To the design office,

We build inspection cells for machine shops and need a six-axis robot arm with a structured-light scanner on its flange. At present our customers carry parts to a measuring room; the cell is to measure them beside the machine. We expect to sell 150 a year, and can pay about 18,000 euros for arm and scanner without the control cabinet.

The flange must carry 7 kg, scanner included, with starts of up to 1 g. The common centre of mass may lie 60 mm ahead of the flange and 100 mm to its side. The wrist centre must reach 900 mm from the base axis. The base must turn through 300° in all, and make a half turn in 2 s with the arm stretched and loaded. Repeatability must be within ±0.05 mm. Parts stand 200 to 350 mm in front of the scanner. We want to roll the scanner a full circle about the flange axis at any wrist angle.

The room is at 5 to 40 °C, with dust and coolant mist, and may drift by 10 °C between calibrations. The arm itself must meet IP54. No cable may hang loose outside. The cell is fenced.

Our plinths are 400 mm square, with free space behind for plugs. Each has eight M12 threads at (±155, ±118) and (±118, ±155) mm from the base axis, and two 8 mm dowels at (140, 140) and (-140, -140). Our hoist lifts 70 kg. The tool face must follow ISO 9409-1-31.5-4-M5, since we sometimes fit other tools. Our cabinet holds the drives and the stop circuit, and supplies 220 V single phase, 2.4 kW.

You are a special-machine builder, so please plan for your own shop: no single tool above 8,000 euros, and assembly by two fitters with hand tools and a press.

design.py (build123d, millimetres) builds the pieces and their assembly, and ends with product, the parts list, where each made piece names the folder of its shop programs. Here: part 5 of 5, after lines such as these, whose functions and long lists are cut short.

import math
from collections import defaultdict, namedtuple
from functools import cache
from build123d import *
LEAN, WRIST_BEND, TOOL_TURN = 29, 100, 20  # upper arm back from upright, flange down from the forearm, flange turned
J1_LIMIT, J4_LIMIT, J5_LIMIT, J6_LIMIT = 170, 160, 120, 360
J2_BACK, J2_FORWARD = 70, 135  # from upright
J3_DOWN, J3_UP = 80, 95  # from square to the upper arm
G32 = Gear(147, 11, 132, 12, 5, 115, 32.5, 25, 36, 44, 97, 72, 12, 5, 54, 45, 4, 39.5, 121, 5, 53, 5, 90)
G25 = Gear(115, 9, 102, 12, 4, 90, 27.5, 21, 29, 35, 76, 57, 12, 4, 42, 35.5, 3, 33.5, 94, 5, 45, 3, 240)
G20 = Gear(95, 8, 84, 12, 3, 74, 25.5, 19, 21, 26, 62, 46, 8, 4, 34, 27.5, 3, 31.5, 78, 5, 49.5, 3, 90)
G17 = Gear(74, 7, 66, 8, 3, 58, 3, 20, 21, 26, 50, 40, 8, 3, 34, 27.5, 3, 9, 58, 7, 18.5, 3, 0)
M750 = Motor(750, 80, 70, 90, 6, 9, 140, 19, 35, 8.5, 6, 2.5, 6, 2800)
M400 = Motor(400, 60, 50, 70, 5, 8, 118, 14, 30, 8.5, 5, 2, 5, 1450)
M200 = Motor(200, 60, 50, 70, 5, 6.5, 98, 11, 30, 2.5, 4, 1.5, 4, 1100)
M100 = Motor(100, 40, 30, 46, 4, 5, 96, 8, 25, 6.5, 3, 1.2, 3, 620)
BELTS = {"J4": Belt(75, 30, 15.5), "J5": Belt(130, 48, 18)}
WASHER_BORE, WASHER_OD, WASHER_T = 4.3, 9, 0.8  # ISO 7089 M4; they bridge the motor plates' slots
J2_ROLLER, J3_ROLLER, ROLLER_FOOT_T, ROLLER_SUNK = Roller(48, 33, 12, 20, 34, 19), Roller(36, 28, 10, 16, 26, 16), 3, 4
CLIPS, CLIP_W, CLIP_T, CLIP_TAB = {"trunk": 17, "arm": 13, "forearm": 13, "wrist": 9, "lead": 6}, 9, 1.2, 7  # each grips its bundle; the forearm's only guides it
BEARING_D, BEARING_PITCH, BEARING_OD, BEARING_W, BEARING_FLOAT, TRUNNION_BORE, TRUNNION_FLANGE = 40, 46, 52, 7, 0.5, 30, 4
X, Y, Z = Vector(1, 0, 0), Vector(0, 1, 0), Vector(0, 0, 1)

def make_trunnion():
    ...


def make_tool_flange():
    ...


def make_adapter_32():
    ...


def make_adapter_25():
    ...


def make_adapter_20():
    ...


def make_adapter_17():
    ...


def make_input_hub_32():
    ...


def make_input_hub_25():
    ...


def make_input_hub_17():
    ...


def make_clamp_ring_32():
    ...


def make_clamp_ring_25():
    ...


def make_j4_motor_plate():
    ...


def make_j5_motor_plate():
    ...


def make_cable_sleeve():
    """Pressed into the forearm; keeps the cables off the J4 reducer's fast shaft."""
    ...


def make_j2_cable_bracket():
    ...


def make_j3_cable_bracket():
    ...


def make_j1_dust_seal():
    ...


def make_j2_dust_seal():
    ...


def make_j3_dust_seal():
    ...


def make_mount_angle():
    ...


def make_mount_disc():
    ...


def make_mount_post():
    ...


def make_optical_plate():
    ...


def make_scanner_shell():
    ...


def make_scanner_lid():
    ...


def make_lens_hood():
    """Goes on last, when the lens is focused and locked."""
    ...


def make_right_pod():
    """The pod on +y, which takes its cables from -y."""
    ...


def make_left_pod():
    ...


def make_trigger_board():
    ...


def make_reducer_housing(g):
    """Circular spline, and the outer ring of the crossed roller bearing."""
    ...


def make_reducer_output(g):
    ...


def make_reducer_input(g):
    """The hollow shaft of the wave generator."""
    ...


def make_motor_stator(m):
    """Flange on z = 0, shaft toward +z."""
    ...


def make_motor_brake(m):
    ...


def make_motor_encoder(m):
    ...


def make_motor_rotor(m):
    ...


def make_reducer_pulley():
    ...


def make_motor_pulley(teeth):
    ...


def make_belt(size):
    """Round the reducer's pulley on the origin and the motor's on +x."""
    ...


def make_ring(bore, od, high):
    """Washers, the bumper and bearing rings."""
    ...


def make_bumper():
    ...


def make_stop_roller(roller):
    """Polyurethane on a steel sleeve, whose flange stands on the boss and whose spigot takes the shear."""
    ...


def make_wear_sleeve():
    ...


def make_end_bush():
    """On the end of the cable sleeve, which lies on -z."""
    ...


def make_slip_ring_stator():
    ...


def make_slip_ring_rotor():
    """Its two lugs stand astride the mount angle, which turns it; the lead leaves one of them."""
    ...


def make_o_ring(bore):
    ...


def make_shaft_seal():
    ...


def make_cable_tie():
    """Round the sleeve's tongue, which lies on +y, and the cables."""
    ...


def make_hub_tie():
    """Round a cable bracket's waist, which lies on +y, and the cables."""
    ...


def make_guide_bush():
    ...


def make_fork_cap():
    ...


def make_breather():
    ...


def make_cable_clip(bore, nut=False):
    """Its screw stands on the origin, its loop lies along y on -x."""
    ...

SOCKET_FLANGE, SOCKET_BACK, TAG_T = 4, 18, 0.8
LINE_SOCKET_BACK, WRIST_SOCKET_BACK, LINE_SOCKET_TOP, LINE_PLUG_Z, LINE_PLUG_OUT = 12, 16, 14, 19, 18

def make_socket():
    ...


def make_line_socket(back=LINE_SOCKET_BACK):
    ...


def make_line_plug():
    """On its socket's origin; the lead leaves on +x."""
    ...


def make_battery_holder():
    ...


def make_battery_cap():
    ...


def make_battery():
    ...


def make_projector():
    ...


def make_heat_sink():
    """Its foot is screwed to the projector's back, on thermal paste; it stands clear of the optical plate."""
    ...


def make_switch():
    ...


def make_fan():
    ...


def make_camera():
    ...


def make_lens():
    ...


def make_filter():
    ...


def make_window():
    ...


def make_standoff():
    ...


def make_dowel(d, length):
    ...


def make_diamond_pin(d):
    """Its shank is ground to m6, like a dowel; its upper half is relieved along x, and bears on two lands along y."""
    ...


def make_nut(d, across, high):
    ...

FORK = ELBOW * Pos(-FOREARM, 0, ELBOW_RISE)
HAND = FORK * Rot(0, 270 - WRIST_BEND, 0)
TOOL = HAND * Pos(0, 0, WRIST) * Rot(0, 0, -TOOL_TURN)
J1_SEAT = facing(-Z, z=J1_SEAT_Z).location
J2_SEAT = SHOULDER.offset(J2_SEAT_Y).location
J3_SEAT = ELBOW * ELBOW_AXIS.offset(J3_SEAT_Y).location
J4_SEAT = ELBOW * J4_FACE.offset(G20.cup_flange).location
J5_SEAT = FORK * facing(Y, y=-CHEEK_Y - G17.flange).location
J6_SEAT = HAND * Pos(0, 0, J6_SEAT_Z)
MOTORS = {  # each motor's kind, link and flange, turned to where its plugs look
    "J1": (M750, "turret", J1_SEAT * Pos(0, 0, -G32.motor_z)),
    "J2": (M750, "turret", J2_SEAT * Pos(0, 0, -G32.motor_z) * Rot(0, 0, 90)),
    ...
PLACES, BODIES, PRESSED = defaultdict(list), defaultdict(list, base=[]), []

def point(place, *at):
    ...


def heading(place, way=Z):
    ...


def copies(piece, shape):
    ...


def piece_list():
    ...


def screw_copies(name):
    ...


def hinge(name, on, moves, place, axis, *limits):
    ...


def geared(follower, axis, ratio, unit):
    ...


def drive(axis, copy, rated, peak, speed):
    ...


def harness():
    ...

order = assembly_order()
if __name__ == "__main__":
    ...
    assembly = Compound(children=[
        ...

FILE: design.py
        *copies("Adapter 32", make_adapter_32()),  # Adapter 32
        *copies("Adapter 25", make_adapter_25()),  # Adapter 25
        *copies("Adapter 20", make_adapter_20()),  # Adapter 20
        *copies("Adapter 17", make_adapter_17()),  # Adapter 17
        *copies("Trunnion", make_trunnion()),  # Trunnion
        *copies("Cable sleeve", make_cable_sleeve()),  # Cable sleeve
        *copies("J2 cable bracket", make_j2_cable_bracket()),  # J2 cable bracket
        *copies("J3 cable bracket", make_j3_cable_bracket()),  # J3 cable bracket
        *copies("Clamp ring 32", make_clamp_ring_32()),  # Clamp ring 32
        *copies("Clamp ring 25", make_clamp_ring_25()),  # Clamp ring 25
        *copies("J1 dust seal", make_j1_dust_seal()),  # J1 dust seal
        *copies("J2 dust seal", make_j2_dust_seal()),  # J2 dust seal
        *copies("J3 dust seal", make_j3_dust_seal()),  # J3 dust seal
        *copies("Mount angle", make_mount_angle()),  # Mount angle
        *copies("Mount disc", make_mount_disc()),  # Mount disc
        *copies("Mount post", make_mount_post()),  # Mount post
        *copies("J4 motor plate", make_j4_motor_plate()),  # J4 motor plate
        *copies("J5 motor plate", make_j5_motor_plate()),  # J5 motor plate
        *copies("Input hub 32", make_input_hub_32()),  # Input hub 32
        *copies("Input hub 25", make_input_hub_25()),  # Input hub 25
        *copies("Input hub 17", make_input_hub_17()),  # Input hub 17
        *copies("Tool flange", make_tool_flange()),  # Tool flange
        *copies("Optical plate", make_optical_plate()),  # Optical plate
        *copies("Scanner shell", make_scanner_shell()),  # Scanner shell
        *copies("Scanner lid", make_scanner_lid()),  # Scanner lid
        *copies("Right pod", make_right_pod()),  # Right pod
        *copies("Left pod", make_left_pod()),  # Left pod
        *copies("Lens hood", make_lens_hood()),  # Lens hood
        *copies("Trigger board", make_trigger_board()),  # Trigger board
        *copies("J1 circular spline", make_reducer_housing(G32)),  # J1 circular spline
        *copies("J1 flexspline", make_reducer_output(G32)),  # J1 flexspline
        *copies("J1 wave generator", make_reducer_input(G32)),  # J1 wave generator
        *copies("J2 circular spline", make_reducer_housing(G32)),  # J2 circular spline
        *copies("J2 flexspline", make_reducer_output(G32)),  # J2 flexspline
        *copies("J2 wave generator", make_reducer_input(G32)),  # J2 wave generator
        *copies("J3 circular spline", make_reducer_housing(G25)),  # J3 circular spline
        *copies("J3 flexspline", make_reducer_output(G25)),  # J3 flexspline
        *copies("J3 wave generator", make_reducer_input(G25)),  # J3 wave generator
        *copies("J4 circular spline", make_reducer_housing(G20)),  # J4 circular spline
        *copies("J4 flexspline", make_reducer_output(G20)),  # J4 flexspline
        *copies("J4 wave generator", make_reducer_input(G20)),  # J4 wave generator
        *copies("J5 circular spline", make_reducer_housing(G17)),  # J5 circular spline
        *copies("J5 flexspline", make_reducer_output(G17)),  # J5 flexspline
        *copies("J5 wave generator", make_reducer_input(G17)),  # J5 wave generator
        *copies("Wrist circular spline", make_reducer_housing(G17)),  # Wrist circular spline
        *copies("Wrist flexspline", make_reducer_output(G17)),  # Wrist flexspline
        *copies("Wrist wave generator", make_reducer_input(G17)),  # Wrist wave generator
        *copies("750 W stator", make_motor_stator(M750)),  # 750 W stator
        *copies("750 W brake", make_motor_brake(M750)),  # 750 W brake
        *copies("750 W encoder", make_motor_encoder(M750)),  # 750 W encoder
        *copies("750 W rotor", make_motor_rotor(M750)),  # 750 W rotor
        *copies("400 W stator", make_motor_stator(M400)),  # 400 W stator
        *copies("400 W brake", make_motor_brake(M400)),  # 400 W brake
        *copies("400 W encoder", make_motor_encoder(M400)),  # 400 W encoder
        *copies("400 W rotor", make_motor_rotor(M400)),  # 400 W rotor
        *copies("200 W stator", make_motor_stator(M200)),  # 200 W stator
        *copies("200 W brake", make_motor_brake(M200)),  # 200 W brake
        *copies("200 W encoder", make_motor_encoder(M200)),  # 200 W encoder
        *copies("200 W rotor", make_motor_rotor(M200)),  # 200 W rotor
        *copies("100 W stator", make_motor_stator(M100)),  # 100 W stator
        *copies("100 W brake", make_motor_brake(M100)),  # 100 W brake
        *copies("100 W encoder", make_motor_encoder(M100)),  # 100 W encoder
        *copies("100 W rotor", make_motor_rotor(M100)),  # 100 W rotor
        *copies("Motor pulley", make_motor_pulley(BELTS["J4"].motor_teeth)),  # Motor pulley
        *copies("J5 motor pulley", make_motor_pulley(BELTS["J5"].motor_teeth)),  # J5 motor pulley
        *copies("Reducer pulley", make_reducer_pulley()),  # Reducer pulley
        *copies("J4 belt", make_belt(BELTS["J4"])),  # J4 belt
        *copies("J5 belt", make_belt(BELTS["J5"])),  # J5 belt
        *copies("Bearing outer ring", make_ring(BEARING_PITCH + 0.2, BEARING_OD, BEARING_W)),  # Bearing outer ring
        *copies("Bearing inner ring", make_ring(BEARING_D, BEARING_PITCH - 0.2, BEARING_W)),  # Bearing inner ring
        *copies("Shaft seal", make_shaft_seal()),  # Shaft seal
        *copies("Wear sleeve", make_wear_sleeve()),  # Wear sleeve
        *copies("O-ring 115", make_o_ring(G32.body)),  # O-ring 115
        *copies("O-ring 90", make_o_ring(G25.body)),  # O-ring 90
        *copies("Bumper", make_bumper()),  # Bumper
        *copies("J2 stop roller", make_stop_roller(J2_ROLLER)),  # J2 stop roller
        *copies("J3 stop roller", make_stop_roller(J3_ROLLER)),  # J3 stop roller
        *copies("Guide bush", make_guide_bush()),  # Guide bush
        *copies("End bush", make_end_bush()),  # End bush
        *copies("Fork cap", make_fork_cap()),  # Fork cap
        *copies("Breather", make_breather()),  # Breather
        *copies("Cable tie", make_cable_tie()),  # Cable tie
        *copies("Hub tie", make_hub_tie()),  # Hub tie
        *copies("Cable clip", make_cable_clip(CLIPS["trunk"])),  # Cable clip
        *copies("Arm clip", make_cable_clip(CLIPS["arm"], nut=True)),  # Arm clip
        *copies("Forearm clip", make_cable_clip(CLIPS["forearm"])),  # Forearm clip
        *copies("Wrist clip", make_cable_clip(CLIPS["wrist"], nut=True)),  # Wrist clip
        *copies("Lead clip", make_cable_clip(CLIPS["lead"])),  # Lead clip
        *copies("Socket", make_socket()),  # Socket
        *copies("Encoder socket", make_socket()),  # Encoder socket
        *copies("Line socket", make_line_socket()),  # Line socket
        *copies("Scanner socket", make_line_socket()),  # Scanner socket
        *copies("Wrist socket", make_line_socket(WRIST_SOCKET_BACK)),  # Wrist socket
        *copies("Slip ring stator", make_slip_ring_stator()),  # Slip ring stator
        *copies("Slip ring rotor", make_slip_ring_rotor()),  # Slip ring rotor
        *copies("Line plug", make_line_plug()),  # Line plug
        *copies("Panel nut", make_nut(16, 19, 4)),  # Panel nut
        *copies("Battery", make_battery()),  # Battery
        *copies("Battery holder", make_battery_holder()),  # Battery holder
        *copies("Battery cap", make_battery_cap()),  # Battery cap
        *copies("Earth tag", make_ring(4.3, 8, TAG_T)),  # Earth tag
        *copies("Toothed washer", make_ring(4.3, 8, TAG_T)),  # Toothed washer
        *copies("Washer M4", make_ring(WASHER_BORE, WASHER_OD, WASHER_T)),  # Washer M4
        *copies("Projector", make_projector()),  # Projector
        *copies("Heat sink", make_heat_sink()),  # Heat sink
        *copies("Fan", make_fan()),  # Fan
        *copies("Camera", make_camera()),  # Camera
        *copies("Lens", make_lens()),  # Lens
        *copies("Filter", make_filter()),  # Filter
        *copies("Window", make_window()),  # Window
        *copies("Network switch", make_switch()),  # Network switch
        *copies("Standoff", make_standoff()),  # Standoff
        *copies("Diamond pin 3", make_diamond_pin(3)),  # Diamond pin 3
        *copies("Diamond pin 4", make_diamond_pin(4)),  # Diamond pin 4
        *copies("Diamond pin 5", make_diamond_pin(5)),  # Diamond pin 5
        *copies("Dowel 3x24", make_dowel(3, 24)),  # Dowel 3x24
        *copies("Dowel 4x12", make_dowel(4, 12)),  # Dowel 4x12
        *copies("Dowel 4x20", make_dowel(4, 20)),  # Dowel 4x20
        *copies("Dowel 5x24", make_dowel(5, 24)),  # Dowel 5x24
        *screw_copies("Button screw M3x8"),  # Button screw M3x8
        *screw_copies("Button screw M4x8"),  # Button screw M4x8
        *screw_copies("Button screw M4x10"),  # Button screw M4x10
        *screw_copies("Button screw M4x12"),  # Button screw M4x12
        *screw_copies("Cap screw M3x6"),  # Cap screw M3x6
        *screw_copies("Cap screw M3x8"),  # Cap screw M3x8
        *screw_copies("Cap screw M3x10"),  # Cap screw M3x10
        *screw_copies("Cap screw M3x12"),  # Cap screw M3x12
        *screw_copies("Cap screw M3x16"),  # Cap screw M3x16
        *screw_copies("Cap screw M3x20"),  # Cap screw M3x20
        *screw_copies("Cap screw M3x25"),  # Cap screw M3x25
        *screw_copies("Cap screw M4x8"),  # Cap screw M4x8
        *screw_copies("Cap screw M4x10"),  # Cap screw M4x10
        *screw_copies("Cap screw M4x12"),  # Cap screw M4x12
        *screw_copies("Cap screw M4x14"),  # Cap screw M4x14
        *screw_copies("Cap screw M4x20"),  # Cap screw M4x20
        *screw_copies("Cap screw M4x25"),  # Cap screw M4x25
        *screw_copies("Cap screw M4x30"),  # Cap screw M4x30
        *screw_copies("Cap screw M4x50"),  # Cap screw M4x50
        *screw_copies("Cap screw M5x12"),  # Cap screw M5x12
        *screw_copies("Cap screw M5x16"),  # Cap screw M5x16
        *screw_copies("Cap screw M5x20"),  # Cap screw M5x20
        *screw_copies("Cap screw M5x25"),  # Cap screw M5x25
        *screw_copies("Cap screw M5x30"),  # Cap screw M5x30
        *screw_copies("Cap screw M6x20"),  # Cap screw M6x20
        *screw_copies("Cap screw M10x45"),  # Cap screw M10x45
        *screw_copies("Cap screw M12x55"),  # Cap screw M12x55
        *screw_copies("Port plug M4x5"),  # Port plug M4x5
        *screw_copies("Port plug M5x6"),  # Port plug M5x6
        *screw_copies("Port plug M10x10"),  # Port plug M10x10
        *screw_copies("Set screw M3x5"),  # Set screw M3x5
        *screw_copies("Sunk screw M3x8"),  # Sunk screw M3x8
        *screw_copies("Sunk screw M3x10"),  # Sunk screw M3x10
        *screw_copies("Tapping screw 2.9x9.5"),  # Tapping screw 2.9x9.5
        *screw_copies("Tapping screw 2.9x13"),  # Tapping screw 2.9x13
    ])
    flange_axis = heading(HAND)
    product = {
        "name": "Six-axis robot arm with 3D scanner",
        "yearly": 150,
        "pieces": piece_list(),
        "bodies": dict(BODIES),
        "joins": [
            ["Guide bush-1", "Turret-1", "snap"], ["Guide bush-2", "Base-1", "snap"], ["Fork cap-1", "Forearm-1", "snap"], ["Window-1", "Scanner shell-1", "glue"],
            ["Cable tie-1", "Cable sleeve-1", "tie"], ["Hub tie-1", "J2 cable bracket-1", "tie"], ["Hub tie-2", "J3 cable bracket-1", "tie"],
            ["Shaft seal-1", "Collar-1", "press"], ["Bearing outer ring-1", "Wrist body-1", "press"], ["Cable sleeve-1", "Forearm-1", "press"], *PRESSED,
            ["Wear sleeve-1", "Forearm-1", "press"], ["End bush-1", "Cable sleeve-1", "press"],
            ["J1 dust seal-1", "Base-1", "press"], ["J2 dust seal-1", "Turret-1", "press"], ["J3 dust seal-1", "Elbow housing-1", "press"],
        ],

        "joints": [
            hinge("J1", "base", "turret", J1_SEAT, Z, -J1_LIMIT, J1_LIMIT),
            hinge("J2", "turret", "upper arm", J2_SEAT, Y, -J2_FORWARD - LEAN, J2_BACK - LEAN),
            hinge("J3", "upper arm", "elbow", J3_SEAT, Y, LEAN - J3_DOWN, LEAN + J3_UP),
            hinge("J4", "elbow", "forearm", J4_SEAT, -X, -J4_LIMIT, J4_LIMIT),
            hinge("J5", "forearm", "wrist", FORK, Y, WRIST_BEND - J5_LIMIT, WRIST_BEND + J5_LIMIT),  # the bare arm's range; with the scanner on, the controller's tool envelope ends it 45 degrees up
            {**hinge("J6", "wrist", "tool", J6_SEAT, flange_axis, TOOL_TURN - J6_LIMIT, TOOL_TURN + J6_LIMIT), "after": {"J5": WRIST_BEND}},  # the scanner clears the forearm once the wrist is straight
            hinge("J1 rotor", "turret", "J1 rotor", J1_SEAT, Z),
            hinge("J2 rotor", "turret", "J2 rotor", J2_SEAT, Y),
            hinge("J3 rotor", "elbow", "J3 rotor", J3_SEAT, Y),
            hinge("J4 input", "elbow", "J4 input", J4_SEAT, -X),
            hinge("J4 rotor", "elbow", "J4 rotor", MOTORS["J4"][2], -X),
            hinge("J5 input", "forearm", "J5 input", J5_SEAT, Y),
            hinge("J5 rotor", "forearm", "J5 rotor", MOTORS["J5"][2], Y),
            hinge("J6 rotor", "wrist", "J6 rotor", J6_SEAT, flange_axis),
        ],
        "couples": [
            geared("J1 rotor", "J1", 80, "J1"),
            geared("J2 rotor", "J2", -120, "J2"),
            geared("J3 rotor", "J3", 100, "J3"),
            geared("J4 input", "J4", -50, "J4"),
            geared("J5 input", "J5", -100, "J5"),
            geared("J6 rotor", "J6", -50, "Wrist"),
            *[{"follows": f"{axis} rotor", "drive": f"{axis} input", "between": [f"{pulley}-1", f"Reducer pulley-{k}"], "belt": f"{axis} belt-1"} for k, axis, pulley in ((1, "J4", "Motor pulley"), (2, "J5", "J5 motor pulley"))],
        ],
        # Rated: the motor's torque x ratio x 0.7 (0.75 in oil), within the reducer's average limit. Peak: the lesser of the reducer's and three times the motor's.
        # The speeds are each axis's top speed; under load the controller keeps to the motors' power and to the tilting moment of J1.
        "drives": [drive("J1", 1, 134, 304, 360), drive("J2", 2, 215, 459, 300), drive("J3", 1, 95, 204, 360), drive("J4", 1, 34, 56, 450), drive("J5", 2, 27, 37, 360), drive("J6", 1, 11, 23, 720)],
        "tools": [{"on": "Tool flange-1", "at": point(TOOL), "payload_kg": 7}],
        "cables": harness(),
        "order": order,
        "show": [
            {"move": {"J1": -50, "J2": -45, "J3": 25, "J5": 15, "J6": 20}, "seconds": 1.2},
            {"light": True, "seconds": 0.5},
            {"move": {"J1": 0, "J2": -70, "J3": 60, "J4": 45, "J5": 35, "J6": -40}, "seconds": 1.3},
            {"move": {"J1": 125, "J2": -45, "J3": 25, "J4": -40, "J5": 50, "J6": 70}, "seconds": 1.8},
            {"move": {"J1": 0, "J2": 0, "J3": 0, "J4": 0, "J5": 0, "J6": 0}, "seconds": 1.5},
        ],
        "stands": False,
        "mounted": ["Base-1"],
        "spec": {
            "grams": 54000,
            "volts": 220,
            "watts": 2400,
            "loads": [{"on": "Tool flange-1", "newtons": 140}],  # the payload, speeding upward at 1 g
            "mates": [["Tool flange-1", "PCD 31.5"]],
        },
    }
